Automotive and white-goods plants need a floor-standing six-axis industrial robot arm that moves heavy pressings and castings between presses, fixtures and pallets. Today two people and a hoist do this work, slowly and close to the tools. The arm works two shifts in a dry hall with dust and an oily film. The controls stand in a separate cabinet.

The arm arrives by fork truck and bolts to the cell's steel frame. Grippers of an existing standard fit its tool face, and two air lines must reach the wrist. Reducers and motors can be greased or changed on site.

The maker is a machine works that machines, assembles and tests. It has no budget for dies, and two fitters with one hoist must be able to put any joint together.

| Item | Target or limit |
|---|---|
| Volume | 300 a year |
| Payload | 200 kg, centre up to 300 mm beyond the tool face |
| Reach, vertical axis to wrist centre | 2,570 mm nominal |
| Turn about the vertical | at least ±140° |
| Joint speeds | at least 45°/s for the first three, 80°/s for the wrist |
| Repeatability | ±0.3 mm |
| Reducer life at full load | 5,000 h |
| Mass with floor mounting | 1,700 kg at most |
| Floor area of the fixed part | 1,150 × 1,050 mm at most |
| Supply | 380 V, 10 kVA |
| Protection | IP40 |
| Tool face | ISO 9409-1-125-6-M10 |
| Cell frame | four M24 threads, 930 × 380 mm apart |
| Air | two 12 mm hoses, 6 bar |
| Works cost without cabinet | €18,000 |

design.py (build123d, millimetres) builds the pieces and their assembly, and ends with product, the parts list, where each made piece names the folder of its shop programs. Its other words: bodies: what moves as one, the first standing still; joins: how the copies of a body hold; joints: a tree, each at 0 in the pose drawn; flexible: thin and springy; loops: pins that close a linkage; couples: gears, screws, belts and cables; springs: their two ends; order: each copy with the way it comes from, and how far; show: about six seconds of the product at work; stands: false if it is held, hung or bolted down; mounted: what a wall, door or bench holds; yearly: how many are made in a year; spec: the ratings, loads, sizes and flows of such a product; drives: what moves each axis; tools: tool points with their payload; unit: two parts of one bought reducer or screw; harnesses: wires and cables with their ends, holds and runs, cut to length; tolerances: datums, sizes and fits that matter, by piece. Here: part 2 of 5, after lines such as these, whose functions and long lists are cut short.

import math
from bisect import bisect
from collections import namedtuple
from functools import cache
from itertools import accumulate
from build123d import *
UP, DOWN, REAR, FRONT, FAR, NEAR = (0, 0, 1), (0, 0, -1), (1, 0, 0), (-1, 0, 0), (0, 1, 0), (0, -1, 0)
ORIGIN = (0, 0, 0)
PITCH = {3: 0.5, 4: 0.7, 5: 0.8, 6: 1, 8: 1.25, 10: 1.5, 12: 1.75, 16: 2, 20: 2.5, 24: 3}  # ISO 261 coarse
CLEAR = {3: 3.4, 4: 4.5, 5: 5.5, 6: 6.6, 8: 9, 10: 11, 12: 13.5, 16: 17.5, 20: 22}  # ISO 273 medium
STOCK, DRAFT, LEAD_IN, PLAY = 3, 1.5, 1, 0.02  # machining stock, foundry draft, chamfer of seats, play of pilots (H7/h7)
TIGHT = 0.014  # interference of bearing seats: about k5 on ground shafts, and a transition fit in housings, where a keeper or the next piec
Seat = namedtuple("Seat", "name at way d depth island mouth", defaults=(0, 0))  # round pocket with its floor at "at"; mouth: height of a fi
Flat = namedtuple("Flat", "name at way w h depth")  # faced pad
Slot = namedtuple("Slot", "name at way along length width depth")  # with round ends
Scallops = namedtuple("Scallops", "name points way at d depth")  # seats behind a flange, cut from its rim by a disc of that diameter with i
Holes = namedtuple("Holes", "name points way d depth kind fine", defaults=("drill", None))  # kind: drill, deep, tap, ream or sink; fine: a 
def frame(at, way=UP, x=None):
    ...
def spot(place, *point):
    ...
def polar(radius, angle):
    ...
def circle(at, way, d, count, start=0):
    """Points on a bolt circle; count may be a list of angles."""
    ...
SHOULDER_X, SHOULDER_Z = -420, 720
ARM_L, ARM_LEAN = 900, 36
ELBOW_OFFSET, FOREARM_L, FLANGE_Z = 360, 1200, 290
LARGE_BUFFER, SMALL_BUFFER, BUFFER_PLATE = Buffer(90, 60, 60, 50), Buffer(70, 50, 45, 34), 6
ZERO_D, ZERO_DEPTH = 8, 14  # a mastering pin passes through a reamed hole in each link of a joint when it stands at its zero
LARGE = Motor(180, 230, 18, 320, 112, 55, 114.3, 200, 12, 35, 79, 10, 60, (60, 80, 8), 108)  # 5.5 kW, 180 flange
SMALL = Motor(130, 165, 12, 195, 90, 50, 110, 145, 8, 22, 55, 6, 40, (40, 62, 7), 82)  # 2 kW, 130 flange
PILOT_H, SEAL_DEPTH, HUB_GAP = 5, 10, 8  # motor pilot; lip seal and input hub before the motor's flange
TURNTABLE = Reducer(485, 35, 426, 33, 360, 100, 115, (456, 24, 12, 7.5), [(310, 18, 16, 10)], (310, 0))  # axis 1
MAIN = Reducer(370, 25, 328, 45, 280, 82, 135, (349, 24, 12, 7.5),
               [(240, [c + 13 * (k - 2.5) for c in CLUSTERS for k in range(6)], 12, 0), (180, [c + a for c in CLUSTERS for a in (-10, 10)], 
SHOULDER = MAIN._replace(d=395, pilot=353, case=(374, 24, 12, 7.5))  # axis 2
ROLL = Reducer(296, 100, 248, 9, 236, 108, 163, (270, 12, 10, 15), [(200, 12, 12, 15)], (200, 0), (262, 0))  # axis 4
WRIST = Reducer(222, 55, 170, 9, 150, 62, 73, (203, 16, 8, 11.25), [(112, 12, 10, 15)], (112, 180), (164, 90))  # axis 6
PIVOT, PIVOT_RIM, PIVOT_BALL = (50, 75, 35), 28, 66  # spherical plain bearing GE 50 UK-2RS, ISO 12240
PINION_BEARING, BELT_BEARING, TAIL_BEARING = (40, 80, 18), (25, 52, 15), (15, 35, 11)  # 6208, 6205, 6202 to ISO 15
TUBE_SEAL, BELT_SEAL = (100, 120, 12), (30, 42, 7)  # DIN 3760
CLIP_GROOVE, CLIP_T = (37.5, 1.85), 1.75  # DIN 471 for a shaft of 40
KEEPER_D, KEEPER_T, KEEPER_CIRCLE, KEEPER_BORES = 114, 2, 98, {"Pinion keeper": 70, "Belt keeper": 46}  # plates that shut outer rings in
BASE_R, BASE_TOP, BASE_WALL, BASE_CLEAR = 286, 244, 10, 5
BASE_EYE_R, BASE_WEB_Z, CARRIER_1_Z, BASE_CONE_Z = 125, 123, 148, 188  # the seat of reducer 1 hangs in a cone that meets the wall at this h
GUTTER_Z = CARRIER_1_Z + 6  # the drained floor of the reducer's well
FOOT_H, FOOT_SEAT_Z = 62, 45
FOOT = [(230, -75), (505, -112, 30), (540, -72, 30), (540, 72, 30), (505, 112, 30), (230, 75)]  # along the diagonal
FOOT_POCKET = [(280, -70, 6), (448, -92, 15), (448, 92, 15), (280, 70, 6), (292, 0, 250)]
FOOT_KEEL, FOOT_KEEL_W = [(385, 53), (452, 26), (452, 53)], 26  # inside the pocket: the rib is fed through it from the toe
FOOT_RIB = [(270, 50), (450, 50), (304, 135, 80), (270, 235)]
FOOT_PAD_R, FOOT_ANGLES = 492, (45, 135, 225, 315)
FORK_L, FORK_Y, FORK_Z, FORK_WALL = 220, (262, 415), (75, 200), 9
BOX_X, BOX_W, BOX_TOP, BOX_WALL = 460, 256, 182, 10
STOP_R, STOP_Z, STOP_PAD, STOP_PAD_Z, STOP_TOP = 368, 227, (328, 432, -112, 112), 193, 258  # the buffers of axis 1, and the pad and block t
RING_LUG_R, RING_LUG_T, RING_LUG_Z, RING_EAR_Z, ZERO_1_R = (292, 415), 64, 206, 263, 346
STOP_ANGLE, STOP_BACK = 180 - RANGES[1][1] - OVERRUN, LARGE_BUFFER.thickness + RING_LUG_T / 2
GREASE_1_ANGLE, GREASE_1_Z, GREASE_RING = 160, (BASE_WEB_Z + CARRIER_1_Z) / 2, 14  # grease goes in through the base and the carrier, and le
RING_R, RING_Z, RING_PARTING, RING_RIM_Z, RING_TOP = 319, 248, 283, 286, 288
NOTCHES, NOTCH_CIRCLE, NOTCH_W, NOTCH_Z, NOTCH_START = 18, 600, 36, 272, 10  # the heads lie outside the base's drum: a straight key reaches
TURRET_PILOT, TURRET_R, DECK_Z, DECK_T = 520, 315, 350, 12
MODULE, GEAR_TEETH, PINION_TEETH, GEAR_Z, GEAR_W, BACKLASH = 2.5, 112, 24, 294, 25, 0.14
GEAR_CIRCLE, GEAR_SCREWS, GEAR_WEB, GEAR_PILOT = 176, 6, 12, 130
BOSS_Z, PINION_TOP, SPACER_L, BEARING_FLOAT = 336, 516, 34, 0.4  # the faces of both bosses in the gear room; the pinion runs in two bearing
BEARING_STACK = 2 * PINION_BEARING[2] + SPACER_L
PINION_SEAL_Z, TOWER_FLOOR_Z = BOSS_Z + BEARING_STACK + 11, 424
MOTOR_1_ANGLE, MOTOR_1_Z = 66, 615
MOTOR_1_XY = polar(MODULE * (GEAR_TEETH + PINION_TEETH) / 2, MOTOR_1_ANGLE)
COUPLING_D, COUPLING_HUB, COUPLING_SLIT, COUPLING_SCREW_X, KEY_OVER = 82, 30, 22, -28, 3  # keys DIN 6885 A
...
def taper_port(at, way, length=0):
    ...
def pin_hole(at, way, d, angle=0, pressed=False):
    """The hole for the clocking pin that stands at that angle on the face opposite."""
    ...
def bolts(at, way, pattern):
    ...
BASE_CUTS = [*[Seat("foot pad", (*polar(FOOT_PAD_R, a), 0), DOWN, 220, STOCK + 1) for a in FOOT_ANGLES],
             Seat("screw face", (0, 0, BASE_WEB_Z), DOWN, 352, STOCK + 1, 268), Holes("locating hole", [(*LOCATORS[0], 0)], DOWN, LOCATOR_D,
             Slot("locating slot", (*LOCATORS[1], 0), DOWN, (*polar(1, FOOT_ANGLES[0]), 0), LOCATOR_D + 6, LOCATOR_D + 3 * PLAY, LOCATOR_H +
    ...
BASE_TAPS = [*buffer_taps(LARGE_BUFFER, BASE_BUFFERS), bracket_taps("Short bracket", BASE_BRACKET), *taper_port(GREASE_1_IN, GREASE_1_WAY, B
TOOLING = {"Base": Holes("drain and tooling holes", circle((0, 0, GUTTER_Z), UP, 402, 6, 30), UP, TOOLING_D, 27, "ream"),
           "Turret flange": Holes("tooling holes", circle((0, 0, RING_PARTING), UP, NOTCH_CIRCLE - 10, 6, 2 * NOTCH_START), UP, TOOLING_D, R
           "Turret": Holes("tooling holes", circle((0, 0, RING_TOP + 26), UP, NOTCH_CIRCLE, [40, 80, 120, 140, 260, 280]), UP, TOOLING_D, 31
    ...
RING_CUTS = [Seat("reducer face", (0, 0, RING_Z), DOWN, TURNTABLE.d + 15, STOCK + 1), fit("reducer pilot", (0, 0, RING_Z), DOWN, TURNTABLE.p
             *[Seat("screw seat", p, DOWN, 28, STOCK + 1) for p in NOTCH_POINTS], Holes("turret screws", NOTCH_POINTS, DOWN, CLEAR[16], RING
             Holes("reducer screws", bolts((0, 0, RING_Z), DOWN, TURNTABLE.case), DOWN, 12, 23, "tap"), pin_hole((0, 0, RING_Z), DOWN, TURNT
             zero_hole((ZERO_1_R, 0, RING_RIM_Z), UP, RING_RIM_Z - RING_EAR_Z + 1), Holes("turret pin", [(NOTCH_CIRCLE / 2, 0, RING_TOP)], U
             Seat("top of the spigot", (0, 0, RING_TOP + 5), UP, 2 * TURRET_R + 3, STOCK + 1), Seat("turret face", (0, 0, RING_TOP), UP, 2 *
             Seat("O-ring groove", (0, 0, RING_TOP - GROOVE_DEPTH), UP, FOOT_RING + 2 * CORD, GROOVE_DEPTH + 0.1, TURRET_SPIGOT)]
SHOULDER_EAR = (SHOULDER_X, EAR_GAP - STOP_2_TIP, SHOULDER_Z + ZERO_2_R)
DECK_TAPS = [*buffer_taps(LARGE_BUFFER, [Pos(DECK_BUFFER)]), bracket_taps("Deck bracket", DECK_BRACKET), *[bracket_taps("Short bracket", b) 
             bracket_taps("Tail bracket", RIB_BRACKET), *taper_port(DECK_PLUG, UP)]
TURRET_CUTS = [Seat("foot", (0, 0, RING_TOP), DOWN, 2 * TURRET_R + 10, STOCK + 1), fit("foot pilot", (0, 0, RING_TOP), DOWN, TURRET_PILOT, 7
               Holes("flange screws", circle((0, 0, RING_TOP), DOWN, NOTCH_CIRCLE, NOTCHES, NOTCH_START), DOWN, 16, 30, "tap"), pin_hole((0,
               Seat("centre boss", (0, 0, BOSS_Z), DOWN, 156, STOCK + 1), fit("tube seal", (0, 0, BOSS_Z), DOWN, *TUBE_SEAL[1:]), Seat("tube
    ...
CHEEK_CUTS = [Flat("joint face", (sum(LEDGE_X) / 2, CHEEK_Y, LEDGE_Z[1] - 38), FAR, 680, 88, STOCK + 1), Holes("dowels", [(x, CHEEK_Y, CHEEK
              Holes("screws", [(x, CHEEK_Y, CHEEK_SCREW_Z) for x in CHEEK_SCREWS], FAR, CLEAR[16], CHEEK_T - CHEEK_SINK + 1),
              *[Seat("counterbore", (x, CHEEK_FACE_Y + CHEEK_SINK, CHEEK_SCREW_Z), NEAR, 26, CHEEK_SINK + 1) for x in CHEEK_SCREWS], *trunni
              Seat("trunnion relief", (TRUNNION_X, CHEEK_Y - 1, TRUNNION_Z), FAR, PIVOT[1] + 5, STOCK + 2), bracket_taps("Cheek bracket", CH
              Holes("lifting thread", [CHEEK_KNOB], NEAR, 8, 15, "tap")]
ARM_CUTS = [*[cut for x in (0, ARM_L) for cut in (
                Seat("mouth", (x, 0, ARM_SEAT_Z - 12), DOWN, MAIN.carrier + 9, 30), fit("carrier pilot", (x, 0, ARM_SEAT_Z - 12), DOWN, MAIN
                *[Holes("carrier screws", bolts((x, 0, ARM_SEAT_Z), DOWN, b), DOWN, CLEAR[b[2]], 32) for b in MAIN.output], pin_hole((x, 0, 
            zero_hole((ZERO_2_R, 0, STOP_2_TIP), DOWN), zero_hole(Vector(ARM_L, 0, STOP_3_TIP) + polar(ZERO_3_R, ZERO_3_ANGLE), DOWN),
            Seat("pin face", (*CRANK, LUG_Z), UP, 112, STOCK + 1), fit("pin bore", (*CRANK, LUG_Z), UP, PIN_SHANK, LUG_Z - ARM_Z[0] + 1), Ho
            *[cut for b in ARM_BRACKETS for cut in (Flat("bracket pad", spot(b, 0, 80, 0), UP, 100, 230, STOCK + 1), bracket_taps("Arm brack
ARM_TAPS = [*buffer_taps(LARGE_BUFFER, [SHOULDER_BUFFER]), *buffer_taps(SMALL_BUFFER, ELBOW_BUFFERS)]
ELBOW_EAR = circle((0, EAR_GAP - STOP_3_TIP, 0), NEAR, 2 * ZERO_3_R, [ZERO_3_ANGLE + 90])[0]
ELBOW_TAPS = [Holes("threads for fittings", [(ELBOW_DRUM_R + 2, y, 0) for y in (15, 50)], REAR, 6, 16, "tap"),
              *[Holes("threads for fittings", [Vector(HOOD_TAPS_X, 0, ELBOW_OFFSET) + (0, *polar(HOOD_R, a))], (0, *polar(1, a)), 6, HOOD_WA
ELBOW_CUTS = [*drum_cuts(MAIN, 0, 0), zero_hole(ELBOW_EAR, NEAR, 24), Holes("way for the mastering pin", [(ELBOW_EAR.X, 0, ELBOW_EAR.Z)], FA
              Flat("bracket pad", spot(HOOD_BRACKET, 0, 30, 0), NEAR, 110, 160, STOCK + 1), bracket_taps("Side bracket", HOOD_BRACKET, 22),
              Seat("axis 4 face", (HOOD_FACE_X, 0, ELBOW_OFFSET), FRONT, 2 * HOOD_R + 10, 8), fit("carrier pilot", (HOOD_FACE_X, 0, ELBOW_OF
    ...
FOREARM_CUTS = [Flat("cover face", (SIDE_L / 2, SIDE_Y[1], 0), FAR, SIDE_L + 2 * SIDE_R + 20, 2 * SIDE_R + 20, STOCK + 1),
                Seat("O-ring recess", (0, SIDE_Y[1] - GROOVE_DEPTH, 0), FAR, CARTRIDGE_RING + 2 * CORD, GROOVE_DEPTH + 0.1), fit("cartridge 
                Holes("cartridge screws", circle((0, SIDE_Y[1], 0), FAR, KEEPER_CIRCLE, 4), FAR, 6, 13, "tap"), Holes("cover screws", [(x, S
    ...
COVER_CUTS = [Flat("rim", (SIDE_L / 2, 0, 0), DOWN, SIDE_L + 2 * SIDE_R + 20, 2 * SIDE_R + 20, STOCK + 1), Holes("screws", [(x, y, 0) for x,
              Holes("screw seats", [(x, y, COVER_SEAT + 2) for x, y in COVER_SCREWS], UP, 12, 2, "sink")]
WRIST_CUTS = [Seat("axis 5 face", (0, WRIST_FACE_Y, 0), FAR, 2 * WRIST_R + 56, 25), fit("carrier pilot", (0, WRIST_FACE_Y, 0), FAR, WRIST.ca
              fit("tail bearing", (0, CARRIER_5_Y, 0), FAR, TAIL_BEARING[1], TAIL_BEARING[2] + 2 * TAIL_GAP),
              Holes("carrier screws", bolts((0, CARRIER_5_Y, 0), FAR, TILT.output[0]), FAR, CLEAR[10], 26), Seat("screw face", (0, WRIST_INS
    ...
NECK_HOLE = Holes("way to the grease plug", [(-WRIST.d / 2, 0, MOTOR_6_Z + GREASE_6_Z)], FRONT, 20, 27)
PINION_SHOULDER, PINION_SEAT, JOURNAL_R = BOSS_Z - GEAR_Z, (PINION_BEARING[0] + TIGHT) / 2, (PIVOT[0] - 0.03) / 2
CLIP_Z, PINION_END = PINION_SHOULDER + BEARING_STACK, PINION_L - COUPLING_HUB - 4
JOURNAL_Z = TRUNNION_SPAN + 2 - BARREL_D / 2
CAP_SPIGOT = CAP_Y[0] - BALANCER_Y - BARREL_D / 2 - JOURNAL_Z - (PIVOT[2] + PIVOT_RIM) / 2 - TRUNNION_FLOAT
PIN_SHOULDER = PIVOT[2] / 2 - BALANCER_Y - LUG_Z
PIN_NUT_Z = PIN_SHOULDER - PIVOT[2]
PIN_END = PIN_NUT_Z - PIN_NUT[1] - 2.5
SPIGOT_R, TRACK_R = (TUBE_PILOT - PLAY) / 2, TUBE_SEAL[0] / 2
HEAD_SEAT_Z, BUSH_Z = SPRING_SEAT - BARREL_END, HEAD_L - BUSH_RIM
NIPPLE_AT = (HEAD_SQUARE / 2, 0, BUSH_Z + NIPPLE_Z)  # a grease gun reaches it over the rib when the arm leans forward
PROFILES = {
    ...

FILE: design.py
    "Cable tube": [(TUBE_BORE / 2, -TUBE_FLANGE, -3), (TUBE_CIRCLE / 2 + 8, -TUBE_FLANGE, -1), (TUBE_CIRCLE / 2 + 8, 0), (SPIGOT_R, 0), (SPIGOT_R, TUBE_SPIGOT_L), (TRACK_R + 0.5, TUBE_SPIGOT_L + 3), (TRACK_R + 0.5, TUBE_TRACK_Z - 2),
                   (TRACK_R, TUBE_TRACK_Z), (TRACK_R, TUBE_L - TUBE_CONE[1]), (TRACK_R - TUBE_CONE[0], TUBE_L), (TUBE_BORE / 2, TUBE_L, -1)],
    "Front head": [(BUSH_D / 2, HEAD_ROOM_Z, -1), (52, HEAD_ROOM_Z), (52, HEAD_SEAT_Z - 2 * SPRING_STEP), (INNER_GUIDE_R, HEAD_SEAT_Z - 2 * SPRING_STEP, -2), (INNER_GUIDE_R, HEAD_SEAT_Z - SPRING_STEP),
                   (OUTER_GUIDE_R, HEAD_SEAT_Z - SPRING_STEP, -2), (OUTER_GUIDE_R, HEAD_SEAT_Z), (BARREL_BORE / 2 - 0.15, HEAD_SEAT_Z, -1), (BARREL_BORE / 2 - 0.15, 0), (BARREL_D / 2 - 6, 0),
                   (BARREL_D / 2 - 6, HEAD_RIM, -2), (108, HEAD_RIM), (108, HEAD_L, -18), (BUSH_FLANGE / 2 + 0.5, HEAD_L, -1), (BUSH_FLANGE / 2 + 0.5, BUSH_Z), (BUSH_D / 2, BUSH_Z, -1)],
    "End plate": [(44, -3, -1), (BARREL_BORE / 2 - 0.3, -3, -1), (BARREL_BORE / 2 - 0.3, 0), (BARREL_D / 2 + 1, 0, -0.5), (BARREL_D / 2 + 1, END_PLATE_T, -1.5), (44, END_PLATE_T, -2.5)],
    "End cap": [(0, 30), (39, 30), (39, -3), (43.9, -3, -0.5), (43.9, 0), (75, 0), (75, CAP_T, -2), (56, CAP_T), (56, END_CAP_H, -3), (0, END_CAP_H)],
    "Trunnion": [(0, -SADDLE_DROP), (SADDLE_D / 2, -SADDLE_DROP), (SADDLE_D / 2, SADDLE_T, -1), (30, SADDLE_T), (30, JOURNAL_Z, -2), (JOURNAL_R, JOURNAL_Z),
                 (JOURNAL_R, JOURNAL_Z + PIVOT[2] - 1, -1), (0, JOURNAL_Z + PIVOT[2] - 1)],
    "Guide bush": [(BUSH_BORE / 2, -BUSH_L, -0.5), (BUSH_D / 2 - PLAY, -BUSH_L, -1), (BUSH_D / 2 - PLAY, 0), (BUSH_FLANGE / 2, 0, -0.5), (BUSH_FLANGE / 2, BUSH_RIM, -0.5), (WIPER[1] / 2, BUSH_RIM, -0.5),
                   (WIPER[1] / 2, BUSH_RIM - WIPER[3]), (BUSH_BORE / 2, BUSH_RIM - WIPER[3], -0.5)],
    "Piston": [(12.25, -PISTON_T), (BARREL_BORE / 2 - 1, -PISTON_T, -1.5), (BARREL_BORE / 2 - 1, 0, -1.5), (OUTER_GUIDE_R, 0), (OUTER_GUIDE_R, SPRING_STEP, -2), (INNER_GUIDE_R, SPRING_STEP),
               (INNER_GUIDE_R, 2 * SPRING_STEP, -2), (52, 2 * SPRING_STEP), (46, 8), (21, 8), (21, 0), (12.25, 0)],
    "Rod": [(0, -48), (ROD_THREAD / 2, -48, -2), (ROD_THREAD / 2, 0), (ROD_D / 2 - 0.04, 0, -1), (ROD_D / 2 - 0.04, ROD_L, -1), (ROD_THREAD / 2, ROD_L), (ROD_THREAD / 2, ROD_L + 36, -2), (0, ROD_L + 36)],
    "Rod pin": [(0, PIN_END), (PIN_THREAD / 2, PIN_END, -1), (PIN_THREAD / 2, PIN_NUT_Z + 2), (JOURNAL_R, PIN_NUT_Z + 2, -1), (JOURNAL_R, PIN_SHOULDER), ((PIN_SHANK - 0.03) / 2, PIN_SHOULDER, -2),
                ((PIN_SHANK - 0.03) / 2, 0), (50, 0), (50, PIN_HEAD, -1), (0, PIN_HEAD)],
    "Trunnion cap": [(0, -8), (33, -8), (33, -CAP_SPIGOT), (PIVOT[1] / 2 - 0.05, -CAP_SPIGOT, -1), (PIVOT[1] / 2 - 0.05, 0), (CAP_D / 2, 0), (CAP_D / 2, CAP_T, -1.5), (38, CAP_T), (38, CAP_T + 12, -3), (0, CAP_T + 12)],
    "Bearing cartridge": [(17, -17), ((CARTRIDGE_D - PLAY) / 2, -17, -1), ((CARTRIDGE_D - PLAY) / 2, 0), (KEEPER_D / 2, 0), (KEEPER_D / 2, CARTRIDGE_T, -1), ((BELT_BEARING[1] - TIGHT) / 2, CARTRIDGE_T, -0.5),
                          ((BELT_BEARING[1] - TIGHT) / 2, CARTRIDGE_T - BELT_BEARING[2]),
                          (BELT_SEAL[1] / 2, CARTRIDGE_T - BELT_BEARING[2], -1), (BELT_SEAL[1] / 2, -13), (17, -13)],
    "Motor adapter": [(SMALL.pilot / 2, 0, -0.5), (ADAPTER_R, 0, -1), (ADAPTER_R, 45), (ADAPTER_D / 2 - 0.03, 45, -1), (ADAPTER_D / 2 - 0.03, WRIST_TOP - MOTOR_6_Z), (WRIST.d / 2, WRIST_TOP - MOTOR_6_Z), (WRIST.d / 2, CASE_6_Z - MOTOR_6_Z),
                      (WRIST.pilot / 2, CASE_6_Z - MOTOR_6_Z, -1), (WRIST.pilot / 2, 52), (23, 52), (23, SEAL_DEPTH + SMALL.seal[2]), (SMALL.seal[1] / 2, SEAL_DEPTH + SMALL.seal[2]), (SMALL.seal[1] / 2, PILOT_H + 1, -1), (SMALL.pilot / 2, PILOT_H + 1)],
    "Tool flange": [(0, 0), (WRIST.carrier / 2, 0), (WRIST.carrier / 2, -5, -0.5), (TOOL_D / 2, -5, -0.5), (TOOL_D / 2, TOOL_T, -1), (TOOL_PILOT / 2, TOOL_T, -1), (TOOL_PILOT / 2, TOOL_T - 8), (0, TOOL_T - 8)]}
DRILLED = {
    "Air bracket": [Holes("stay screws", bracket_screws("Wrist stay", STAY_ON_BRACKET), NEAR, 6, BRACKET_T + 2, "tap")],
    "Centre gear": [Seat("web", (0, 0, GEAR_WEB), UP, 232, GEAR_W - GEAR_WEB + 1, 140), Holes("screws", circle((0, 0, GEAR_WEB), UP, GEAR_CIRCLE, GEAR_SCREWS), UP, CLEAR[8], GEAR_WEB + 0.5, "sink")],
    "Front head": [Holes("bush screws", circle((0, 0, BUSH_Z), UP, BUSH_CIRCLE, 4, 45), UP, 6, BUSH_Z - HEAD_ROOM_Z + 2, "tap"),
                   Holes("grease nipple", [NIPPLE_AT], REAR, NIPPLE_THREAD, 8, "tap"), Holes("grease passage", [NIPPLE_AT], REAR, 5, (HEAD_SQUARE - BUSH_D) / 2 + 1, "deep")],
    "Guide bush": [Holes("counterbores", circle((0, 0, BUSH_RIM), UP, BUSH_CIRCLE, 4, 45), UP, 11, BUSH_SINK, "sink"), Holes("screws", circle((0, 0, BUSH_RIM - BUSH_SINK), UP, BUSH_CIRCLE, 4, 45), UP, CLEAR[6], BUSH_RIM - BUSH_SINK + 1),
                   *[Holes("grease hole", [(*polar(BUSH_D / 2, a), NIPPLE_Z)], (*polar(1, a), 0), 4, 5) for a in (0, 90, 180, 270)]],
    "Cable tube": [Holes("screws", circle((0, 0, -TUBE_FLANGE), DOWN, TUBE_CIRCLE, 4, 45), DOWN, CLEAR[6], TUBE_FLANGE + 1)],
    "End plate": [Holes("screws", circle((0, 0, END_PLATE_T), UP, BARREL_D - BARREL_WALL, BARREL_SCREWS, 22.5), UP, CLEAR[5], END_PLATE_T + 0.5),
                  Holes("cap screws", circle((0, 0, END_PLATE_T), UP, END_CAP_CIRCLE, 6), UP, 6, END_PLATE_T + 5, "tap")],
    "End cap": [Holes("screws", circle((0, 0, CAP_T), UP, END_CAP_CIRCLE, 6), UP, CLEAR[6], CAP_T + 1),
                plug_taps([(0, 0, END_CAP_H)], UP, 19, "jack screw")],  # a screw put in here pushes the rod out, to free the rod pin
    "Rod pin": [Holes("screws", circle((0, 0, PIN_HEAD), UP, PIN_CIRCLE, 4), UP, CLEAR[8], PIN_HEAD + 1), Holes("puller thread", [(0, 0, PIN_HEAD)], UP, PULLER_THREAD, 18, "tap", PIN_PITCH)],
    "Trunnion cap": [Holes("screws", circle((0, 0, CAP_T), UP, CAP_CIRCLE, 4), UP, CLEAR[8], CAP_T + 1)],
    "Bearing cartridge": [Holes("screws", circle((0, 0, CARTRIDGE_T), UP, KEEPER_CIRCLE, 4), UP, CLEAR[6], CARTRIDGE_T + 1)],
    "Motor adapter": [Holes("reducer screws", bolts((0, 0, CASE_6_Z - MOTOR_6_Z), UP, WRIST.case), UP, CLEAR[8], 7), Holes("motor screws", circle(ORIGIN, DOWN, SMALL.circle, 4, 45), DOWN, 8, 17, "tap"),
                      pin_hole((0, 0, CASE_6_Z - MOTOR_6_Z), UP, WRIST.case[0]), *taper_port((-ADAPTER_R, 0, GREASE_6_Z), FRONT, ADAPTER_R - 20)],
    "Tool flange": [Holes("counterbores", bolts((0, 0, TOOL_T), UP, WRIST.output[0]), UP, 17, TOOL_SINK, "sink"), Holes("carrier screws", bolts((0, 0, TOOL_T - TOOL_SINK), UP, WRIST.output[0]), UP, CLEAR[10], TOOL_T - TOOL_SINK + 1),
                    Holes("tool screws", circle((0, 0, TOOL_T), UP, TOOL_CIRCLE, 6, 30), UP, 10, 13, "tap"), Holes("tool dowel", [(TOOL_CIRCLE / 2, 0, TOOL_T)], UP, 10, 12, "ream"),
                    Holes("plug face", [(0, 0, TOOL_PLUG_Z + 3)], UP, 17, 3, "sink"), Seat("mastering notch", (*polar(WRIST.zero[0] / 2, WRIST.zero[1]), -5.5), UP, ZERO_D, TOOL_T + 6),
                    plug_taps([(0, 0, TOOL_PLUG_Z)], UP, TOOL_PLUG_Z + 2), pin_hole(ORIGIN, DOWN, *WRIST.pin)]}


# ======== Sketches and features ========

def chamfered(corners):
    """The corners with each chamfer written out as two."""
    out = []
    for k, c in enumerate(corners):
        if len(c) > 2 and c[2] < 0:
            for other in (corners[k - 1], corners[(k + 1) % len(corners)]):
                share = -c[2] / math.dist(c[:2], other[:2])
                out.append((c[0] + (other[0] - c[0]) * share, c[1] + (other[1] - c[1]) * share))
        else:
            out.append(c)
    return out


def outline(corners):
    corners = chamfered(corners)
    if sum(a[0] * b[1] - a[1] * b[0] for a, b in zip(corners, corners[1:] + corners[:1])) < 0:
        corners = corners[::-1]
    bends = []
    for k, c in enumerate(corners):
        here = Vector(*c[:2])
        back, on = ((Vector(*other[:2]) - here).normalized() for other in (corners[k - 1], corners[(k + 1) % len(corners)]))
        half = math.radians(back.get_angle(on)) / 2
        bends.append([here + back * (c[2] / math.tan(half)), here + (back + on).normalized() * (c[2] / math.sin(half) - c[2]), here + on * (c[2] / math.tan(half))] if len(c) > 2 else [here])
    with BuildSketch() as sketch:
        with BuildLine():
            for k, bend in enumerate(bends):
                assert (bend[0] - bends[k - 1][-1]).dot(Vector(*corners[k][:2]) - Vector(*corners[k - 1][:2])) > 0, f"radii overlap at {corners[k]}"
                Line(bends[k - 1][-1], bend[0])
                if len(bend) > 1:
                    ThreePointArc(*bend)
        make_face()
    return sketch.sketch


def oblong(x0, x1, y0, y1, radius):
    return outline([(x0, y0, radius), (x1, y0, radius), (x1, y1, radius), (x0, y1, radius)])


def turned(profile, at=ORIGIN, way=UP):
    with BuildPart() as body:
        revolve(Plane.XZ * outline(profile), Axis.Z)
    return frame(at, way) * body.part


def rod(d, z0, z1, at=ORIGIN, way=UP, bore=0):
    return turned([(bore / 2, z0), (d / 2, z0), (d / 2, z1), (bore / 2, z1)], at, way)


def boss(at, way, d, height, stock=STOCK):
    """A drafted round boss that ends at "at", with its machining stock."""
    return turned([(0, -height), (d / 2 + 0.05 * height, -height), (d / 2, stock, 2), (0, stock)], at, way)


def slab(sketch, z0, parting, z1, edges=(0, 0)):
    """The sketch drawn both ways from the parting with draft; edges: radii round its lower and upper face."""
    halves = []
    for end, radius in zip((z0, z1), edges):
        if end != parting:
            with BuildPart() as half:
                extrude(sketch, amount=abs(end - parting), dir=UP)
                draft(half.faces().sort_by(Axis.Z)[1:-1], Plane.XY, DRAFT)
                if radius:
                    fillet(half.faces().sort_by(Axis.Z)[-1].edges(), radius)
            halves.append(Pos(0, 0, parting) * (half.part if end > parting else half.part.mirror(Plane.XY)))
    with BuildPart() as body:
        add(halves)
    return body.part


def side_slab(sketch, y0, parting, y1, edges=(0, 0)):
    """A slab whose sketch is a side view (x, z)."""
    return frame(ORIGIN, NEAR) * slab(sketch, -y1, -parting, -y0, edges[::-1])


def prism(sketch, at, way, length):
    with BuildPart() as body:
        extrude(sketch, amount=length, dir=UP)
    return frame(at, way) * body.part


def section(x, y0, y1, z0, z1, n):
    """The outline across X at x. n: 2 an ellipse, 3 fuller. Both halves lean in from the parting by the draft."""
    y, half, edges = (y0 + y1) / 2, (y1 - y0) / 2, []
    for high in (z1, z0):
        lean = math.tan(math.radians(DRAFT)) * abs(high)
        turns = [k * math.pi / 400 for k in range(401)]
        rise = [abs(math.sin(t)) ** (2 / n) if 0 < k < 400 else 0 for k, t in enumerate(turns)]
        fine = [Vector(x, y + (half - lean * r) * math.copysign(abs(math.cos(t)) ** (2 / n), math.cos(t)), high * r) for t, r in zip(turns, rise)]
        run = [0, *accumulate((b - a).length for a, b in zip(fine, fine[1:]))]
        spots = [(bisect(run, s := run[-1] * k / 12) - 1, s) for k in range(1, 12)]
        points = [fine[0], *(fine[i] + (fine[i + 1] - fine[i]) * ((s - run[i]) / (run[i + 1] - run[i])) for i, s in spots), fine[-1]]
        ways = [Vector(0, -lean, way * high).normalized() * (run[-1] / 12) for way in (1, -1)]
        edges.append(Edge.make_spline(points, ways, parameters=list(range(13)), scale=False))
    return Wire(edges)


def flowing(rows, count=22):
    """A smooth solid along X through rows (x, y0, y1, z0, z1, n), lofted at even steps on curves that never overshoot them."""
    steps = [b[0] - a[0] for a, b in zip(rows, rows[1:])]
    rates = [[(v - u) / h for u, v in zip(a, b)] for a, b, h in zip(rows, rows[1:], steps)]
    slopes = [rates[0], *([2 * p * q / (p + q) if p * q > 0 else 0 for p, q in zip(a, b)] for a, b in zip(rates, rates[1:])), rates[-1]]
    sections = []
    for i in range(count):
        s, k = i * sum(steps) / (count - 1), 0
        while k < len(steps) - 1 and s > steps[k]:
            s, k = s - steps[k], k + 1
        t, h = s / steps[k], steps[k]
        sections.append(section(*[(1 + 2 * t) * (1 - t) ** 2 * a + t * (1 - t) ** 2 * h * p + t * t * (3 - 2 * t) * b + t * t * (t - 1) * h * q
                                  for a, b, p, q in zip(rows[k], rows[k + 1], slopes[k], slopes[k + 1])]))
    return Solid.make_loft(sections)


def pilot_hole(cut):
    """Diameter and depth of the drill that makes or prepares a hole."""
    if cut.kind == "tap":
        pitch = cut.fine or PITCH[cut.d]
        return {8: 6.8, 12: 10.2}.get(cut.d, cut.d - pitch), cut.depth + 2.5 * pitch
    return (round(cut.d - 0.3, 1), cut.depth + 2) if cut.kind == "ream" else (cut.d, cut.depth)


def slot_mouth(cut):
    with BuildSketch(Plane(frame(cut.at, cut.way, cut.along))) as mouth:
        SlotOverall(cut.length, cut.width)
    return mouth.sketch


def removed(cut):
    """The solids that a machined feature takes away."""
    if isinstance(cut, Slot):
        return [Solid.extrude(slot_mouth(cut).face(), Vector(cut.way) * -cut.depth)]
    if isinstance(cut, Scallops):
        return [rod(cut.d, -cut.depth, 0, p, cut.way) for p in cut.points]
    if isinstance(cut, Flat):
        return [prism(oblong(-cut.w / 2, cut.w / 2, -cut.h / 2, cut.h / 2, 20), cut.at, cut.way, cut.depth)]
    if isinstance(cut, Seat):
        r, ri = cut.d / 2, cut.island / 2
        outer = [(r, cut.mouth - LEAD_IN), (r + LEAD_IN, cut.mouth), (r + LEAD_IN, cut.depth)] if cut.mouth and not ri else [(r, cut.depth)]
        inner = [(ri - LEAD_IN, cut.depth), (ri - LEAD_IN, cut.mouth), (ri, cut.mouth - LEAD_IN)] if cut.mouth and ri else [(ri, cut.depth)]
        return [turned([(ri, 0), (r, 0), *outer, *inner], cut.at, cut.way)]
    d, depth = pilot_hole(cut)
    tip = 0 if cut.kind == "sink" else d / 2 * math.tan(math.radians(31 if cut.kind == "deep" else 20))
    step = [(d / 2, -cut.depth), (cut.d / 2, -cut.depth)] if d != cut.d else []
    hole = turned([(0, -depth - tip), (d / 2, -depth), *step, (cut.d / 2, 0.5), (0, 0.5)])
    return [frame(p, cut.way) * hole for p in cut.points]


def machine(cuts):
    if cuts:
        add([solid for cut in cuts for solid in removed(cut)], mode=Mode.SUBTRACT)


def tooth_gaps(teeth):
    """The gaps of a 20 degree involute gear, with a tooth on +x."""
    pitch_r = MODULE * teeth / 2
    base_r, root_r, tip_r = pitch_r * math.cos(math.radians(20)), pitch_r - 1.25 * MODULE, pitch_r + MODULE + 0.2
    involute = lambda r: math.tan(a := math.acos(min(base_r / r, 1))) - a
    half_gap = lambda r: math.degrees(math.pi / 2 / teeth + BACKLASH / 2 / pitch_r - involute(pitch_r) + involute(r))
    start = max(base_r, root_r)
    with BuildSketch() as gap:
        with BuildLine():
            for s in (1, -1):
                Spline(*[polar(r, s * half_gap(r)) for r in (start + (tip_r - start) * k / 4 for k in range(5))])
                if start > root_r:
                    Line(polar(root_r, s * half_gap(start)), polar(start, s * half_gap(start)))
            Line(polar(root_r, half_gap(start)), polar(root_r, -half_gap(start)))
            Polyline(polar(tip_r, half_gap(tip_r)), (tip_r + 1, 0), polar(tip_r, -half_gap(tip_r)))
        make_face()
    return [Rot(0, 0, (k + 0.5) * 360 / teeth) * gap.sketch.face() for k in range(teeth)]


# ======== Castings: each as it leaves the foundry, then machined ========

def between_flanks(buffer, r, back, flanks):
    """The outline of a lug that carries a buffer on each flank."""
    reach = buffer.length / 2 + 4
    return outline([(p.X, p.Y, 8) for angle, side in flanks for p in (spot(Rot(0, 0, angle), r + s * side * reach, side * back, 0) for s in (1, -1))])


def ear(root, r):
    """The outline of an ear along x, with its mastering hole at r."""
    return outline([(root, -EAR_R - 8), (r + EAR_R, 3 - EAR_R, 10), (r + EAR_R, EAR_R - 3, 10), (root, EAR_R + 8)])

@cache
def base_casting():
    inner, web = BASE_R - BASE_WALL - 3, BASE_WEB_Z - STOCK
    with BuildPart() as base:
        add(turned([(0, BASE_CLEAR), (BASE_R + 3, BASE_CLEAR), (BASE_R - 3, BASE_TOP, 4), (0, BASE_TOP)]))
        for a in FOOT_ANGLES:
            add(Rot(0, 0, a) * slab(outline(FOOT), BASE_CLEAR, BASE_CLEAR, FOOT_H, (0, 7)))
            add(Rot(0, 0, a) * slab(oblong(FOOT_PAD_R - 34, FOOT_PAD_R + 30, -88, 88, 24), -STOCK, BASE_CLEAR, BASE_CLEAR))
            add(Rot(0, 0, a) * (prism(outline(FOOT_RIB), (0, 30, 0), NEAR, 60) & prism(outline([(-16, 40), (16, 40), (9, 240), (-9, 240)]), ORIGIN, REAR, 500)))
        for a in (0, 180):  # fork-lift pockets
            add(Rot(0, 0, a) * slab(oblong(-FORK_L / 2, FORK_L / 2, FORK_Y[0] - 20, FORK_Y[1], 8), FORK_Z[0], FORK_Z[0], FORK_Z[1], (0, 4)))
            add(Rot(0, 0, a) * prism(oblong(BASE_R + 5, FORK_Y[1] - FORK_WALL - 2, FORK_Z[0] + FORK_WALL, FORK_Z[1] - FORK_WALL, 12), (-FORK_L / 2 - 1, 0, 0), REAR, FORK_L + 2), mode=Mode.SUBTRACT)
        add(slab(oblong(200, BOX_X - 10, -BOX_W / 2 + 4, BOX_W / 2 - 4, 14), BASE_CLEAR, BASE_CLEAR, BOX_TOP - 4, (0, 8)))  # connector box
        add(prism(oblong(-BOX_W / 2, BOX_W / 2, BASE_CLEAR, BOX_TOP, 10), (BOX_X + STOCK, 0, 0), REAR, -28))
        add(slab(oblong(*STOP_PAD, 10), BOX_TOP - 8, BOX_TOP - 8, STOP_PAD_Z, (0, 2)))
        add(slab(between_flanks(LARGE_BUFFER, STOP_R, STOP_BACK, [(STOP_ANGLE, -1), (-STOP_ANGLE, 1)]), STOP_PAD_Z, STOP_PAD_Z, STOP_TOP, (0, 3)))
        add(turned([(0, -10), (inner + 3, -10), (inner - 1, BASE_CONE_Z, 4), (186, web, 10), (BASE_EYE_R, web, 4), (BASE_EYE_R, CARRIER_1_Z + STOCK), (176, CARRIER_1_Z + STOCK), (177, CARRIER_1_Z + 11),
                    (192, CARRIER_1_Z + 11), (193, GUTTER_Z, 2), (207, GUTTER_Z, 4), (inner - 1, BASE_CONE_Z + 18, 10), (inner + 3, BASE_TOP + 1), (0, BASE_TOP + 1)]), mode=Mode.SUBTRACT)  # cable room, conical web and reducer well
        add(Rot(0, 0, GREASE_1_ANGLE) * prism(outline([(180, web + 1), (inner + 4, web + 1), (inner + 4, BASE_CONE_Z + 8), (180, web + 4)]), (0, 14, 0), NEAR, 28))  # rib for the grease passage
        add(BASE_BRACKET * slab(oblong(-23, 23, 20, 40, 8), -62, -62, 0) - turned([(0, web + 5), (186, web + 5), (inner, BASE_CONE_Z + 5), (0, BASE_CONE_Z + 5)]))  # a lug hangs from the cone, clear of the wall
        add(prism(outline([(-108, 66, 6), (-67, 25, 6), (108, 25, 10), (108, BOX_TOP - 20, 10), (-108, BOX_TOP - 20, 10)]), (BOX_X + 10, 0, 0), REAR, -60), mode=Mode.SUBTRACT)
        add(prism(oblong(-111, 111, BASE_CLEAR + BOX_WALL, BOX_TOP - 4 - BOX_WALL, 10), (BASE_R + 4, 0, 0), REAR, BOX_X - BASE_R - 28), mode=Mode.SUBTRACT)
        add(prism(oblong(-95, 95, BASE_CLEAR + BOX_WALL, web - 2, 20), (230, 0, 0), REAR, 70), mode=Mode.SUBTRACT)  # cable window
        for a in FOOT_ANGLES:
            add(Rot(0, 0, a) * slab(outline(FOOT_POCKET), 0, 0, FOOT_H - 11, (0, 6)), mode=Mode.SUBTRACT)
            add(Rot(0, 0, a) * prism(outline(FOOT_KEEL), (0, FOOT_KEEL_W / 2, 0), NEAR, FOOT_KEEL_W))
    return base.part


def make_base():
    with BuildPart() as base:
        add(base_casting())
        machine([TOOLING["Base"], *BASE_CUTS, *BASE_TAPS])
    return base.part


@cache
def turret_flange_casting():
    bore, low, top, (heel, tip) = TURNTABLE.pilot / 2 - STOCK, RING_Z - STOCK, RING_TOP + STOCK, RING_LUG_R
    with BuildPart() as ring:
        add(turned([(bore + 1, low), (TURNTABLE.d / 2 + 2, low), (TURNTABLE.d / 2 + 5, RING_Z + 1), (RING_R - 1, RING_Z + 1), (RING_R, RING_PARTING), (RING_R - 1, RING_RIM_Z), (TURRET_R + 1, RING_RIM_Z), (TURRET_R, top),
                    (TURRET_PILOT / 2 + 4, top), (TURRET_PILOT / 2 + 3, top + 5), (246, top + 5), (243, RING_PARTING), (bore, RING_PARTING)]))
        add(slab(oblong(-tip, -heel, -RING_LUG_T / 2, RING_LUG_T / 2, 8), RING_LUG_Z, RING_EAR_Z + 4, RING_EAR_Z + 4, (3, 0)))  # stop lug
        add(slab(outline([(-285, -115), (-tip - 2, -RING_LUG_T / 2 - 2, 8), (-tip - 2, RING_LUG_T / 2 + 2, 8), (-285, 115)]), RING_EAR_Z, RING_PARTING, RING_RIM_Z))  # its gusset
        add(slab(ear(TURRET_R, ZERO_1_R), RING_EAR_Z, RING_PARTING, RING_RIM_Z))
        notch = slab(oblong(NOTCH_CIRCLE / 2 - NOTCH_W / 2, RING_R + 14, -NOTCH_W / 2, NOTCH_W / 2, 12), low - 1, low - 1, NOTCH_Z - 2)
        with PolarLocations(0, NOTCHES, NOTCH_START):
            add(notch, mode=Mode.SUBTRACT)
        add([boss(p, DOWN, 24, 10, 0) for p in TOOLING["Turret flange"].points], mode=Mode.SUBTRACT)
    return ring.part


def make_turret_flange():
    with BuildPart() as ring:
        add(turret_flange_casting())
        machine([TOOLING["Turret flange"], *RING_CUTS])
    return ring.part


def drum(radius, x, z, parting):
    """The drum that takes a reducer on its near side and shrouds the motor on the other."""
    return turned([(0, CASE_Y - STOCK), (radius - 1, CASE_Y - STOCK), (radius + 2, parting), (radius, DRUM_END_Y, 4), (0, DRUM_END_Y)], (x, 0, z), FAR)


def drum_room(r, x, z):
    radius, pilot, floor, face, pad = r.d / 2 + DRUM_RIM, r.pilot / 2 - STOCK, DRUM_FLOOR_Y - STOCK, MOTOR_Y + STOCK, LARGE.square / 2 + 3
    with BuildPart() as room:
        add(turned([(0, CASE_Y - 10), (pilot, CASE_Y - 10), (pilot - 1.5, floor), (28, floor), (28, DRUM_BACK_Y), (radius - 13, DRUM_BACK_Y, 10), (radius - 9, DRUM_END_Y + 10), (0, DRUM_END_Y + 10)], (x, 0, z), FAR))
        add(side_slab(oblong(x - pad, x + pad, z - pad, z + pad, 30), DRUM_BACK_Y, DRUM_BACK_Y, face), mode=Mode.SUBTRACT)
        add(side_slab(oblong(x - 16, x + 16, z + DRUM_PLUG[2] - 16, z - pad + 20, 15), DRUM_BACK_Y, DRUM_BACK_Y, DRUM_PLUG[1] + STOCK, (0, 2)), mode=Mode.SUBTRACT)  # the plug's boss runs into the motor's pad, which feeds it
        add(rod(56, floor, face, (x, 0, z), FAR))
    return room.part


def stop_lug(angle, side, back, reach=268, far=LUG_Y[1]):
    """A lug on a drum whose radial face lies at that angle; its metal is on that side, and runs back to the point given."""
    return side_slab(outline([polar(170, angle), (*polar(reach, angle), 8), (*polar(reach + 4, angle + side * 8), 12), back]), LUG_Y[0], far, far, (4, 0))


def neck_width(near_inset=0, far_inset=0):
    """The room between the neck's two sides."""
    sides = []
    for y, s, (flare, knee) in zip((NECK_Y[0] + near_inset, NECK_Y[1] - far_inset), (-1, 1), NECK_FLARES):
        toe = y + s * (flare + NECK_ROOT)
        sides.append([(toe, RING_TOP), (toe, DECK_Z - 2), (y + s * flare, DECK_Z - 2, NECK_ROOT), (y, knee, 250), (y, SHOULDER_Z)])
    return prism(outline(sides[0] + sides[1][::-1]), ORIGIN, REAR, 2 * SHOULDER_X)


def neck_pocket(far=160):
    return side_slab(outline(NECK_POCKET), -120, TURRET_PARTING, far)


@cache
def turret_casting():
    mx, my = MOTOR_1_XY
    foot, ceiling, bore, shoulder = RING_TOP - STOCK, DECK_Z - DECK_T, PINION_BEARING[1] / 2 - STOCK, BOSS_Z + BEARING_STACK - STOCK
    with BuildPart() as turret:
        add(turned([(0, foot), (TURRET_R, foot), (TURRET_R - 1, RING_TOP + 26, 4), (274, RING_TOP + 26, 4), (270, DECK_Z - 1, 14), (0, DECK_Z - 1)]))
        add(slab(oblong(LEDGE_X[0] - 22, LEDGE_X[1] + 4, CHEEK_Y + 6, RIB_Y[1] + 8, 24), ceiling - 2, ceiling - 2, DECK_Z, (0, 4)))  # deck
        add(prism(oblong(*LEDGE_X, *LEDGE_Z, 10), (0, CHEEK_Y + LEDGE_T, 0), NEAR, LEDGE_T + STOCK))
        add(Pos(DECK_BUFFER) * slab(oblong(-48, 48, -34, 33, 8), RING_TOP + 24 - DECK_BUFFER[2], RING_TOP + 24 - DECK_BUFFER[2], 0))  # the buffer's pad stands on the foot
        add(side_slab(outline(RIB), RIB_Y[0], TURRET_PARTING, RIB_Y[1], (6, 6)))
        for pocket in RIB_POCKETS:
            add(side_slab(outline(pocket), RIB_Y[0] + 11, RIB_Y[1] + 1, RIB_Y[1] + 1, (5, 0)), mode=Mode.SUBTRACT)
        add(side_slab(outline(NECK), -120, TURRET_PARTING, 160) & neck_width())
        add(boss(NECK_BOSS, DOWN, 60, 112, 0))
        add(neck_pocket(TURRET_PARTING) - neck_width(NECK_RECESS), mode=Mode.SUBTRACT)
        add(neck_pocket() & neck_width(NECK_RECESS + NECK_WALL, NECK_WALL), mode=Mode.SUBTRACT)
        add(rod(NECK_WINDOW_D, -120, 160, (NECK_WINDOW[0], 0, NECK_WINDOW[1]), FAR), mode=Mode.SUBTRACT)
        add(turned([(0, 20), (RIB_WINDOW_D / 2 + 5, 20), (RIB_WINDOW_D / 2, TURRET_PARTING), (RIB_WINDOW_D / 2 + 3, 60), (0, 60)], (RIB_WINDOW[0], 0, RIB_WINDOW[1]), FAR), mode=Mode.SUBTRACT)
        add(prism(outline(ARCH), (0, 70, 0), NEAR, 60), mode=Mode.SUBTRACT)
        add(drum(SHOULDER_DRUM_R, SHOULDER_X, SHOULDER_Z, TURRET_PARTING))
        add(Pos(SHOULDER_X, 0, SHOULDER_Z) * stop_lug(SHOULDER_LUG_ANGLE, 1, polar(170, SHOULDER_LUG_ANGLE + 30), STOP_2_R + LARGE_BUFFER.length / 2 + 2, SHOULDER_LUG_Y))
        add(side_slab(Pos(SHOULDER_X, SHOULDER_Z) * Rot(0, 0, 90) * ear(SHOULDER_DRUM_R - 10, ZERO_2_R), SHOULDER_EAR[1], TURRET_PARTING, TURRET_PARTING))
        add(drum_room(SHOULDER, SHOULDER_X, SHOULDER_Z), mode=Mode.SUBTRACT)
        add(turned([(0, RIB_BOSS_Y), (87, RIB_BOSS_Y, 3), (88, TURRET_PARTING), (87, CAP_Y[0] + STOCK), (0, CAP_Y[0] + STOCK)], (TRUNNION_X, 0, TRUNNION_Z), FAR))
        add(turned([(0, 10), (34, 10), (33, TURRET_PARTING), (34.5, 80), (0, 80)], (TRUNNION_X, 0, TRUNNION_Z), FAR), mode=Mode.SUBTRACT)
        add(prism(outline([(mx - 68, RIB_Y[1] - 3), (mx + 68, RIB_Y[1] - 3), (mx + 63, my + 64, 60), (mx - 63, my + 64, 60)]), (0, 0, ceiling + 2), UP, MOTOR_1_Z - ceiling - 12))  # tower of motor 1
        add(side_slab(oblong(mx - 96, mx + 96, MOTOR_1_Z - 22, MOTOR_1_Z + 6.5, 8), TURRET_PARTING, TURRET_PARTING, my + 93))
        add(turned([(0, foot - 1), (TURRET_PILOT / 2 - STOCK, foot - 1), (TURRET_PILOT / 2 - 5, ceiling, 10), (0, ceiling)]), mode=Mode.SUBTRACT)  # gear room
        add(rod(TURRET_PILOT + 4, LEDGE_Z[0] - 14, ceiling + 2) & prism(oblong(-150, 150, -TURRET_R, CHEEK_Y + DECK_T, 5), (0, 0, foot), UP, 60))  # its wall behind the cheek's face
        add(turned([(0, BOSS_Z - STOCK), (72, BOSS_Z - STOCK), (76, DECK_Z - 4), (68, DECK_Z + 12, 4), (0, DECK_Z + 12)]))
        add(boss((mx, my, BOSS_Z), DOWN, KEEPER_D, 6))
        add(boss(TOWER_PLUG, FAR, 26, 18))
        add(rod(98, foot, DECK_Z + 30), mode=Mode.SUBTRACT)
        add(prism(oblong(mx - 50, mx + 50, RIB_Y[1] + 10, my, 15), (0, 0, DECK_Z + 14), UP, MOTOR_1_Z - DECK_Z - 44) - rod(110, foot, TOWER_FLOOR_Z, (mx, my, 0)), mode=Mode.SUBTRACT)
        add(turned([(0, foot), (bore, foot), (bore, shoulder), (20, shoulder), (20, TOWER_FLOOR_Z), (52, TOWER_FLOOR_Z, 8), (52, MOTOR_1_Z + 10), (0, MOTOR_1_Z + 10)], (mx, my, 0)), mode=Mode.SUBTRACT)
        add(boss(RIB_POST, UP, 40, 50))
        add(DECK_BRACKET * slab(oblong(-24, 24, 21, 47, 10), -17, -17, 0))
    return turret.part


def make_turret():
    with BuildPart() as turret:
        add(turret_casting())
        machine([TOOLING["Turret"], *TURRET_CUTS, *DECK_TAPS])
    return turret.part


@cache
def cheek_casting():
    inside = CHEEK_Y + STOCK
    with BuildPart() as cheek:
        add(side_slab(outline(CHEEK), CHEEK_FACE_Y, inside, inside, (9, 0)))
        add(side_slab(outline(CHEEK_POCKET), CHEEK_FACE_Y + 11, inside + 1, inside + 1, (6, 0)), mode=Mode.SUBTRACT)
        add(boss((TRUNNION_X, CAP_Y[1], TRUNNION_Z), NEAR, CAP_D + 2, 5))
        add(boss(CHEEK_KNOB, NEAR, 34, 16, 0))
        add(turned([(0, inside + 1), (33, inside + 1), (34.5, CHEEK_FACE_Y - 6), (0, CHEEK_FACE_Y - 6)], (TRUNNION_X, 0, TRUNNION_Z), FAR), mode=Mode.SUBTRACT)
    return cheek.part


def make_cheek():
    with BuildPart() as cheek:
        add(cheek_casting())
        machine([TOOLING["Cheek"], *CHEEK_CUTS])
    return cheek.part


def arm_outline(inset=0):
    """Two hubs joined by two hollow arcs that touch both and pass through the waist."""
    a, b, w = SHOULDER_R - inset, ELBOW_R - inset, WAIST_R - inset
    run = lambda hub, r: math.sqrt((r + hub) ** 2 - (r + w) ** 2)
    radius = 1500
    for _ in range(40):
        radius *= (ARM_L / (run(a, radius) + run(b, radius))) ** 2
    x, y = run(a, radius), radius + w
    p, q = (x * a / (radius + a), y * a / (radius + a)), (ARM_L + (x - ARM_L) * b / (radius + b), y * b / (radius + b))
    with BuildSketch() as sketch:
        with BuildLine():
            ThreePointArc(p, (-a, 0), (p[0], -p[1]))
            ThreePointArc((p[0], -p[1]), (x, -w), (q[0], -q[1]))
            ThreePointArc((q[0], -q[1]), (ARM_L + b, 0), q)
            ThreePointArc(q, (x, w), p)
        make_face()
    return sketch.sketch


@cache
def lower_arm_room():
    with BuildPart() as room:
        add(slab(arm_outline(ARM_WALL), ARM_Z[0] + ARM_WALL, ARM_PARTING, ARM_Z[1] - ARM_WALL, (8, 8)))
        add([rod(2 * SHOULDER_R - 4, 0, 300), rod(2 * ELBOW_R - 14, 0, 300, (ARM_L, 0, 0))], mode=Mode.SUBTRACT)
        add([prism(oblong(*post, 8), ORIGIN, UP, ARM_Z[1]) for post in ARM_POSTS], mode=Mode.SUBTRACT)
        add([slab(oblong(*sole, 30), ARM_Z[0], ARM_Z[0], ARM_Z[0] + SOLE_T, (0, 5)) for sole in STOP_SOLES], mode=Mode.SUBTRACT)
        add([boss((x, 0, ARM_Z[0] - 40), DOWN, 84, 60, 0) for x in ARM_WINDOWS])
    return room.part


@cache
def lower_arm_skin():
    low, top, floor, reach = ARM_Z[0], ARM_Z[1], ARM_FLOOR_Z + STOCK, LARGE_BUFFER.length / 2 + 2
    lug = [(130, -135), (CRANK_R + LUG_R, -LUG_R + 18, LUG_R - 2), (CRANK_R + LUG_R, LUG_R - 18, LUG_R - 2), (130, 135)]
    with BuildPart() as arm:
        add(slab(arm_outline(), low, ARM_PARTING, top, (8, ARM_EDGE)))
        add(Rot(0, 0, STOP_2_ANGLE) * Pos(STOP_2_R, -LARGE_BUFFER.thickness) * slab(oblong(-reach, reach, -STOP_2_T, 0, 8), STOP_2_TIP, ARM_ROOT_Z, ARM_ROOT_Z, (3, 0)))
        fillet(arm.edges(Select.NEW), STOP_ROOT)
        add(Pos(ARM_L, 0) * slab(between_flanks(SMALL_BUFFER, STOP_3_R, SMALL_BUFFER.thickness, STOP_3_FLANKS), STOP_3_TIP, ARM_ROOT_Z, ARM_ROOT_Z, (3, 0)))
        fillet(arm.edges(Select.NEW), STOP_ROOT)
        add(turned([(0, low - 1), (183, low - 1, 4), (184.5, ARM_PARTING), (160, ARM_PARTING + 16), (0, ARM_PARTING + 16)], (ARM_L, 0, 0)))  # collar over reducer 3
        add(Rot(0, 0, CRANK_ANGLE) * slab(outline(lug), low + 1, ARM_PARTING, LUG_Z - 3, (6, 8)))
        add(boss((*CRANK, LUG_Z), UP, 104, 8))
        for b in ARM_BRACKETS:
            add(b * slab(oblong(-31, 31, 8, 158, 24), -20, -20, STOCK))
        add(turned([(0, floor), (166, floor, 14), (186, top + 1), (0, top + 1)]), mode=Mode.SUBTRACT)
        add(turned([(0, floor), (139, floor, 4), (145, top + 1), (0, top + 1)], (ARM_L, 0, 0)), mode=Mode.SUBTRACT)
        for x in (0, ARM_L):
            add(turned([(0, low - 5), (137.5, low - 5), (136, ARM_SEAT_Z - STOCK), (0, ARM_SEAT_Z - STOCK)], (x, 0, 0)), mode=Mode.SUBTRACT)
        add(turned([(153, low - 1), (189, low - 1), (186, ARM_PARTING - 2, 10), (156, ARM_PARTING - 2, 10)]), mode=Mode.SUBTRACT)  # lightening groove
        add(turned([(151, low - 2), (175, low - 2), (173, ARM_PARTING - 8, 9), (153, ARM_PARTING - 8, 9)], (ARM_L, 0, 0))
            & slab(oblong(ARM_L - 30, ARM_L + 200, -200, 200, 8), low - 2, low - 2, ARM_PARTING), mode=Mode.SUBTRACT)  # it stops short of the arm's shank
    return arm.part


@cache
def lower_arm_casting():
    with BuildPart() as arm:
        add(lower_arm_skin())
        add(lower_arm_room(), mode=Mode.SUBTRACT)
    return arm.part


def make_lower_arm():
    with BuildPart() as arm:
        add(lower_arm_casting())
        machine([TOOLING["Lower arm"], *ARM_CUTS, *ARM_TAPS])
    return arm.part


def hood_section(inset=0):
    """The hood seen along axis 4 (y, z): round over the motor, narrowing to the drum."""
    r, near, far = HOOD_R - inset, LUG_Y[0] - 1 + inset, DRUM_END_Y - 5 - inset
    a, b = polar(r, 200), polar(r, -28)
    with BuildSketch() as sketch:
        with BuildLine():
            top = ThreePointArc((b[0], ELBOW_OFFSET + b[1]), (0, ELBOW_OFFSET + r), (a[0], ELBOW_OFFSET + a[1]))
            Spline(top @ 1, (near, 185), tangents=(top % 1, (0, -1)))
            Polyline((near, 185), (near, 50), (far, 50), (far, 165))
            Spline((far, 165), top @ 0, tangents=((0, 1), top % 0))
        make_face()
    return sketch.sketch


@cache
def hood_room():
    with BuildPart() as room:
        add(prism(hood_section(HOOD_WALL), (HOOD_INSIDE_X + STOCK, 0, 0), REAR, 400))
        add(rod(2 * ELBOW_DRUM_R + 6, -200, 200, way=FAR), mode=Mode.SUBTRACT)
        add(prism(outline([(-200, 0), (300, 0), (300, 120), (-160, 120), (-200, 235)]), (0, 200, 0), NEAR, 400), mode=Mode.SUBTRACT)
        add(boss((MOTOR_4_X, 0, ELBOW_OFFSET), REAR, 168, 15), mode=Mode.SUBTRACT)
    return room.part


@cache
def elbow_housing_casting():
    with BuildPart() as elbow:
        add(side_slab(outline(HOOD_SIDE), -160, 0, 160))
        add(prism(hood_section(), (-300, 0, 0), REAR, 600), mode=Mode.INTERSECT)
        fillet(elbow.edges().filter_by_position(Axis.X, HOOD_FACE_X / 4, 0).sort_by(Axis.Z)[-2:], HOOD_EDGE)  # runs on down both sides of the rim
        add(HOOD_BRACKET * slab(oblong(-54, 54, 2, 60, 10), -14, -14, STOCK))
        add(side_slab(oblong(-168, -106, HOOD_PAD_Z - 14, HOOD_PAD_Z + STOCK, 3), -30, 0, 30))
        add(hood_room(), mode=Mode.SUBTRACT)
        add(drum(ELBOW_DRUM_R, 0, 0, 0))
        add(side_slab(Rot(0, 0, ZERO_3_ANGLE + 90) * ear(ELBOW_DRUM_R - 10, ZERO_3_R), ELBOW_EAR.Y, 0, 0))
        add([stop_lug(REAR_LUG_ANGLE, 1, (40, 197)), stop_lug(FRONT_LUG_ANGLE, -1, (-165, 110))])
        add(drum_room(MAIN, 0, 0), mode=Mode.SUBTRACT)
        add(boss((GREASE_4_X, 0, ELBOW_OFFSET), REAR, 120, 35, 0), mode=Mode.SUBTRACT)  # grease room of reducer 4
    return elbow.part


def make_elbow_housing():
    with BuildPart() as elbow:
        add(elbow_housing_casting())
        machine([TOOLING["Elbow housing"], *ELBOW_TAPS, *ELBOW_CUTS])
    return elbow.part


def side_outline(inset=0):
    with BuildSketch() as sketch:
        with Locations((SIDE_L / 2, 0)):
            SlotCenterToCenter(SIDE_L, 2 * (SIDE_R - inset))
    return sketch.sketch


@cache
def forearm_skin():
    face, band = SIDE_Y[1] + STOCK, FOREARM_SEAT_X - SEAT_STOCK
    with BuildPart() as forearm:
        add(flowing(FOREARM_ROWS))
        add(turned([(0, band), (ROLL.d / 2, band, 1.5), (ROLL.d / 2, FOREARM_END + STOCK), (0, FOREARM_END + STOCK)], way=REAR))
        add(side_slab(side_outline(), SIDE_Y[0] - STOCK, face, face, (8, 0)))
        add(turned([(0, NOSE_Y), (NOSE_R - 8, NOSE_Y, 6), (NOSE_R, -70, 100), (NOSE_R, 130), (0, 130)], (MOTOR_5_X, 0, 0), FAR))
        add(FOREARM_BRACKET * slab(oblong(-54, 54, 4, 58, 8), -36, -36, STOCK))
        add(slab(oblong(MOTOR_5_X + 24, MOTOR_5_X + 58, NOSE_Y + 8, NOSE_Y + 34, 6), 96, 96, NOSE_R + 3, (0, 3)))
    return forearm.part


@cache
def forearm_room():
    with BuildPart() as room:
        add(flowing(FOREARM_ROOM))
        add(rod(NOSE_BORE, NOSE_Y - 20, SIDE_Y[1] + 20, (MOTOR_5_X, 0, 0), FAR))
        add(prism(oblong(60, 330, -113, 113, 16), (0, SIDE_Y[1] - 23, 0), NEAR, 48) - rod(WRIST.d + 26, 100, 200, way=FAR))
    return room.part


def forearm_well():
    """The cast room for reducer 5."""
    floor, back = CASE_5_Y - STOCK, CASE_5_Y + WRIST.rear - 2
    return turned([(0, 90), (WRIST.d / 2 - 1, 90), (WRIST.d / 2 - 2, floor), (81, floor), (81, back), (0, back)], way=FAR)


def forearm_pockets():
    """The cored teardrops before the screws of the flange."""
    tip = POCKET_D / 2 - 8
    with BuildPart() as pocket:
        for r, x in ((POCKET_D / 2, 0), (tip, -POCKET_L)):
            with BuildSketch(Plane.YZ.offset(FOREARM_SEAT_X - SEAT_STOCK + x)):
                with Locations((SEAT_R - 1 + r - x / 20, 0)):
                    Circle(r)
        loft()
    return [Rot(ROLL.case[3] + 360 * k / ROLL.case[1], 0, 0) * pocket.part for k in range(ROLL.case[1])]


@cache
def forearm_casting():
    with BuildPart() as forearm:
        add(forearm_skin())
        add(forearm_room(), mode=Mode.SUBTRACT)
        add([forearm_well(), *forearm_pockets()], mode=Mode.SUBTRACT)
    return forearm.part

def make_forearm():
    with BuildPart() as forearm:
        add(forearm_casting())
        machine(FOREARM_CUTS)
    return forearm.part


@cache
def belt_cover_casting():
    scallops = [frame((x, y, 0), UP, (0 if y else x, y, 0)) for x, y in COVER_SCREWS]
    with BuildPart() as room:
        add(slab(side_outline(COVER_WALL), -STOCK - 1, -STOCK - 1, COVER_H - COVER_WALL, (0, 9)))
        with Locations(scallops):
            add(slab(oblong(-9.5 - COVER_WALL, 40, -9 - COVER_WALL, 9 + COVER_WALL, 8.5 + COVER_WALL), -STOCK - 2, COVER_H + 1, COVER_H + 1), mode=Mode.SUBTRACT)
    with BuildPart() as cover:
        add(slab(side_outline(), -STOCK, -STOCK, COVER_H, (0, 14)))
        add(room.part, mode=Mode.SUBTRACT)
        with Locations(scallops):
            add(slab(oblong(-9.5, 30, -9, 9, 8.5), COVER_SEAT + 2, COVER_H + 1, COVER_H + 1), mode=Mode.SUBTRACT)
    return cover.part


def make_belt_cover():
    with BuildPart() as cover:
        add(belt_cover_casting())
        machine(COVER_CUTS)
    return cover.part


@cache
def wrist_housing_casting():
    top, r, face, wall = WRIST_TOP + STOCK, WRIST_R - WRIST_WALL, WRIST_FACE_Y + STOCK, WRIST_INSIDE_Y - STOCK
    with BuildPart() as room:
        add(turned([(0, -r - 4), (r, -r - 4, r - 10), (r, 118, 30), (87, 150, 15), (87, top + 1), (0, top + 1)]))
        add(prism(outline([(wall, -150), (160, -150), (160, 150), (88, 150), (wall, 128)]), (-150, 0, 0), REAR, 300), mode=Mode.SUBTRACT)  # the wall that bears on reducer 5 runs on into the neck
    with BuildPart() as housing:
        add(turned([(0, -WRIST_R - 4), (WRIST_R, -WRIST_R - 4, WRIST_R - 10), (WRIST_R, 126, 30), (WRIST.d / 2, 146, 20), (WRIST.d / 2, top), (0, top)]))
        add(turned([(0, 10), (WRIST_R - 6, 10), (WRIST_R - 1, face + 5), (0, face + 5)], way=FAR))
        add(prism(outline([(face, -150), (160, -150), (160, 190), (face, 138)]), (-150, 0, 0), REAR, 300), mode=Mode.SUBTRACT)
        add(AIR_BRACKET * slab(oblong(-54, 54, 8, 42, 6), -30, -30, STOCK))
        add(room.part, mode=Mode.SUBTRACT)
        add(turned([(0, -150), (SCOOP_R + 4, -150), (SCOOP_R, 0), (SCOOP_R + 4, 150), (0, 150)], (0, *SCOOP), REAR), mode=Mode.SUBTRACT)
    return housing.part


def make_wrist_housing():
    with BuildPart() as housing:
        add(wrist_housing_casting())
        machine([*WRIST_CUTS, NECK_HOLE])
    return housing.part


# ======== Turned, milled and sheet pieces ========

def turn_and_drill(name):
    """Revolves the piece's half section, then cuts its holes."""
    revolve(Plane.XZ * outline(PROFILES[name]), Axis.Z)
    machine(DRILLED.get(name, []))


def keyway(bore, width, z0, z1):
    """A hub's keyway to DIN 6885, on +x."""
    return prism(outline([(0, -width / 2), (bore / 2 + KEY_OVER + 0.3, -width / 2), (bore / 2 + KEY_OVER + 0.3, width / 2), (0, width / 2)]), (0, 0, z0), UP, z1 - z0)


def key(width, length, at, height):
    """A round-ended key that lies along z and rises along x."""
    with BuildSketch() as sketch:
        SlotOverall(length, width, rotation=90)
    return prism(sketch.sketch, at, REAR, height)


def make_centre_gear():
    with BuildPart() as gear:
        turn_and_drill("Centre gear")
        machine([TOOLING["Centre gear"]])
        extrude(Sketch(tooth_gaps(GEAR_TEETH)), amount=GEAR_W, dir=UP, mode=Mode.SUBTRACT)
    return gear.part


def make_pinion_shaft():
    with BuildPart() as pinion:
        turn_and_drill("Pinion shaft")
        extrude(Pos(0, 0, -2) * Sketch(tooth_gaps(PINION_TEETH)), amount=GEAR_W + 4, dir=UP, mode=Mode.SUBTRACT)
        add(rod(PINION_BEARING[1], CLIP_Z, CLIP_Z + CLIP_GROOVE[1], bore=CLIP_GROOVE[0]), mode=Mode.SUBTRACT)
    return pinion.part


def make_pinion_spacer():
    with BuildPart() as spacer:
        turn_and_drill("Pinion spacer")
    return spacer.part


def make_cable_tube():
    with BuildPart() as tube:
        turn_and_drill("Cable tube")
    return tube.part


def head_outline():
    return oblong(-HEAD_SQUARE / 2, HEAD_SQUARE / 2, -HEAD_SQUARE / 2, HEAD_SQUARE / 2, HEAD_CORNER)
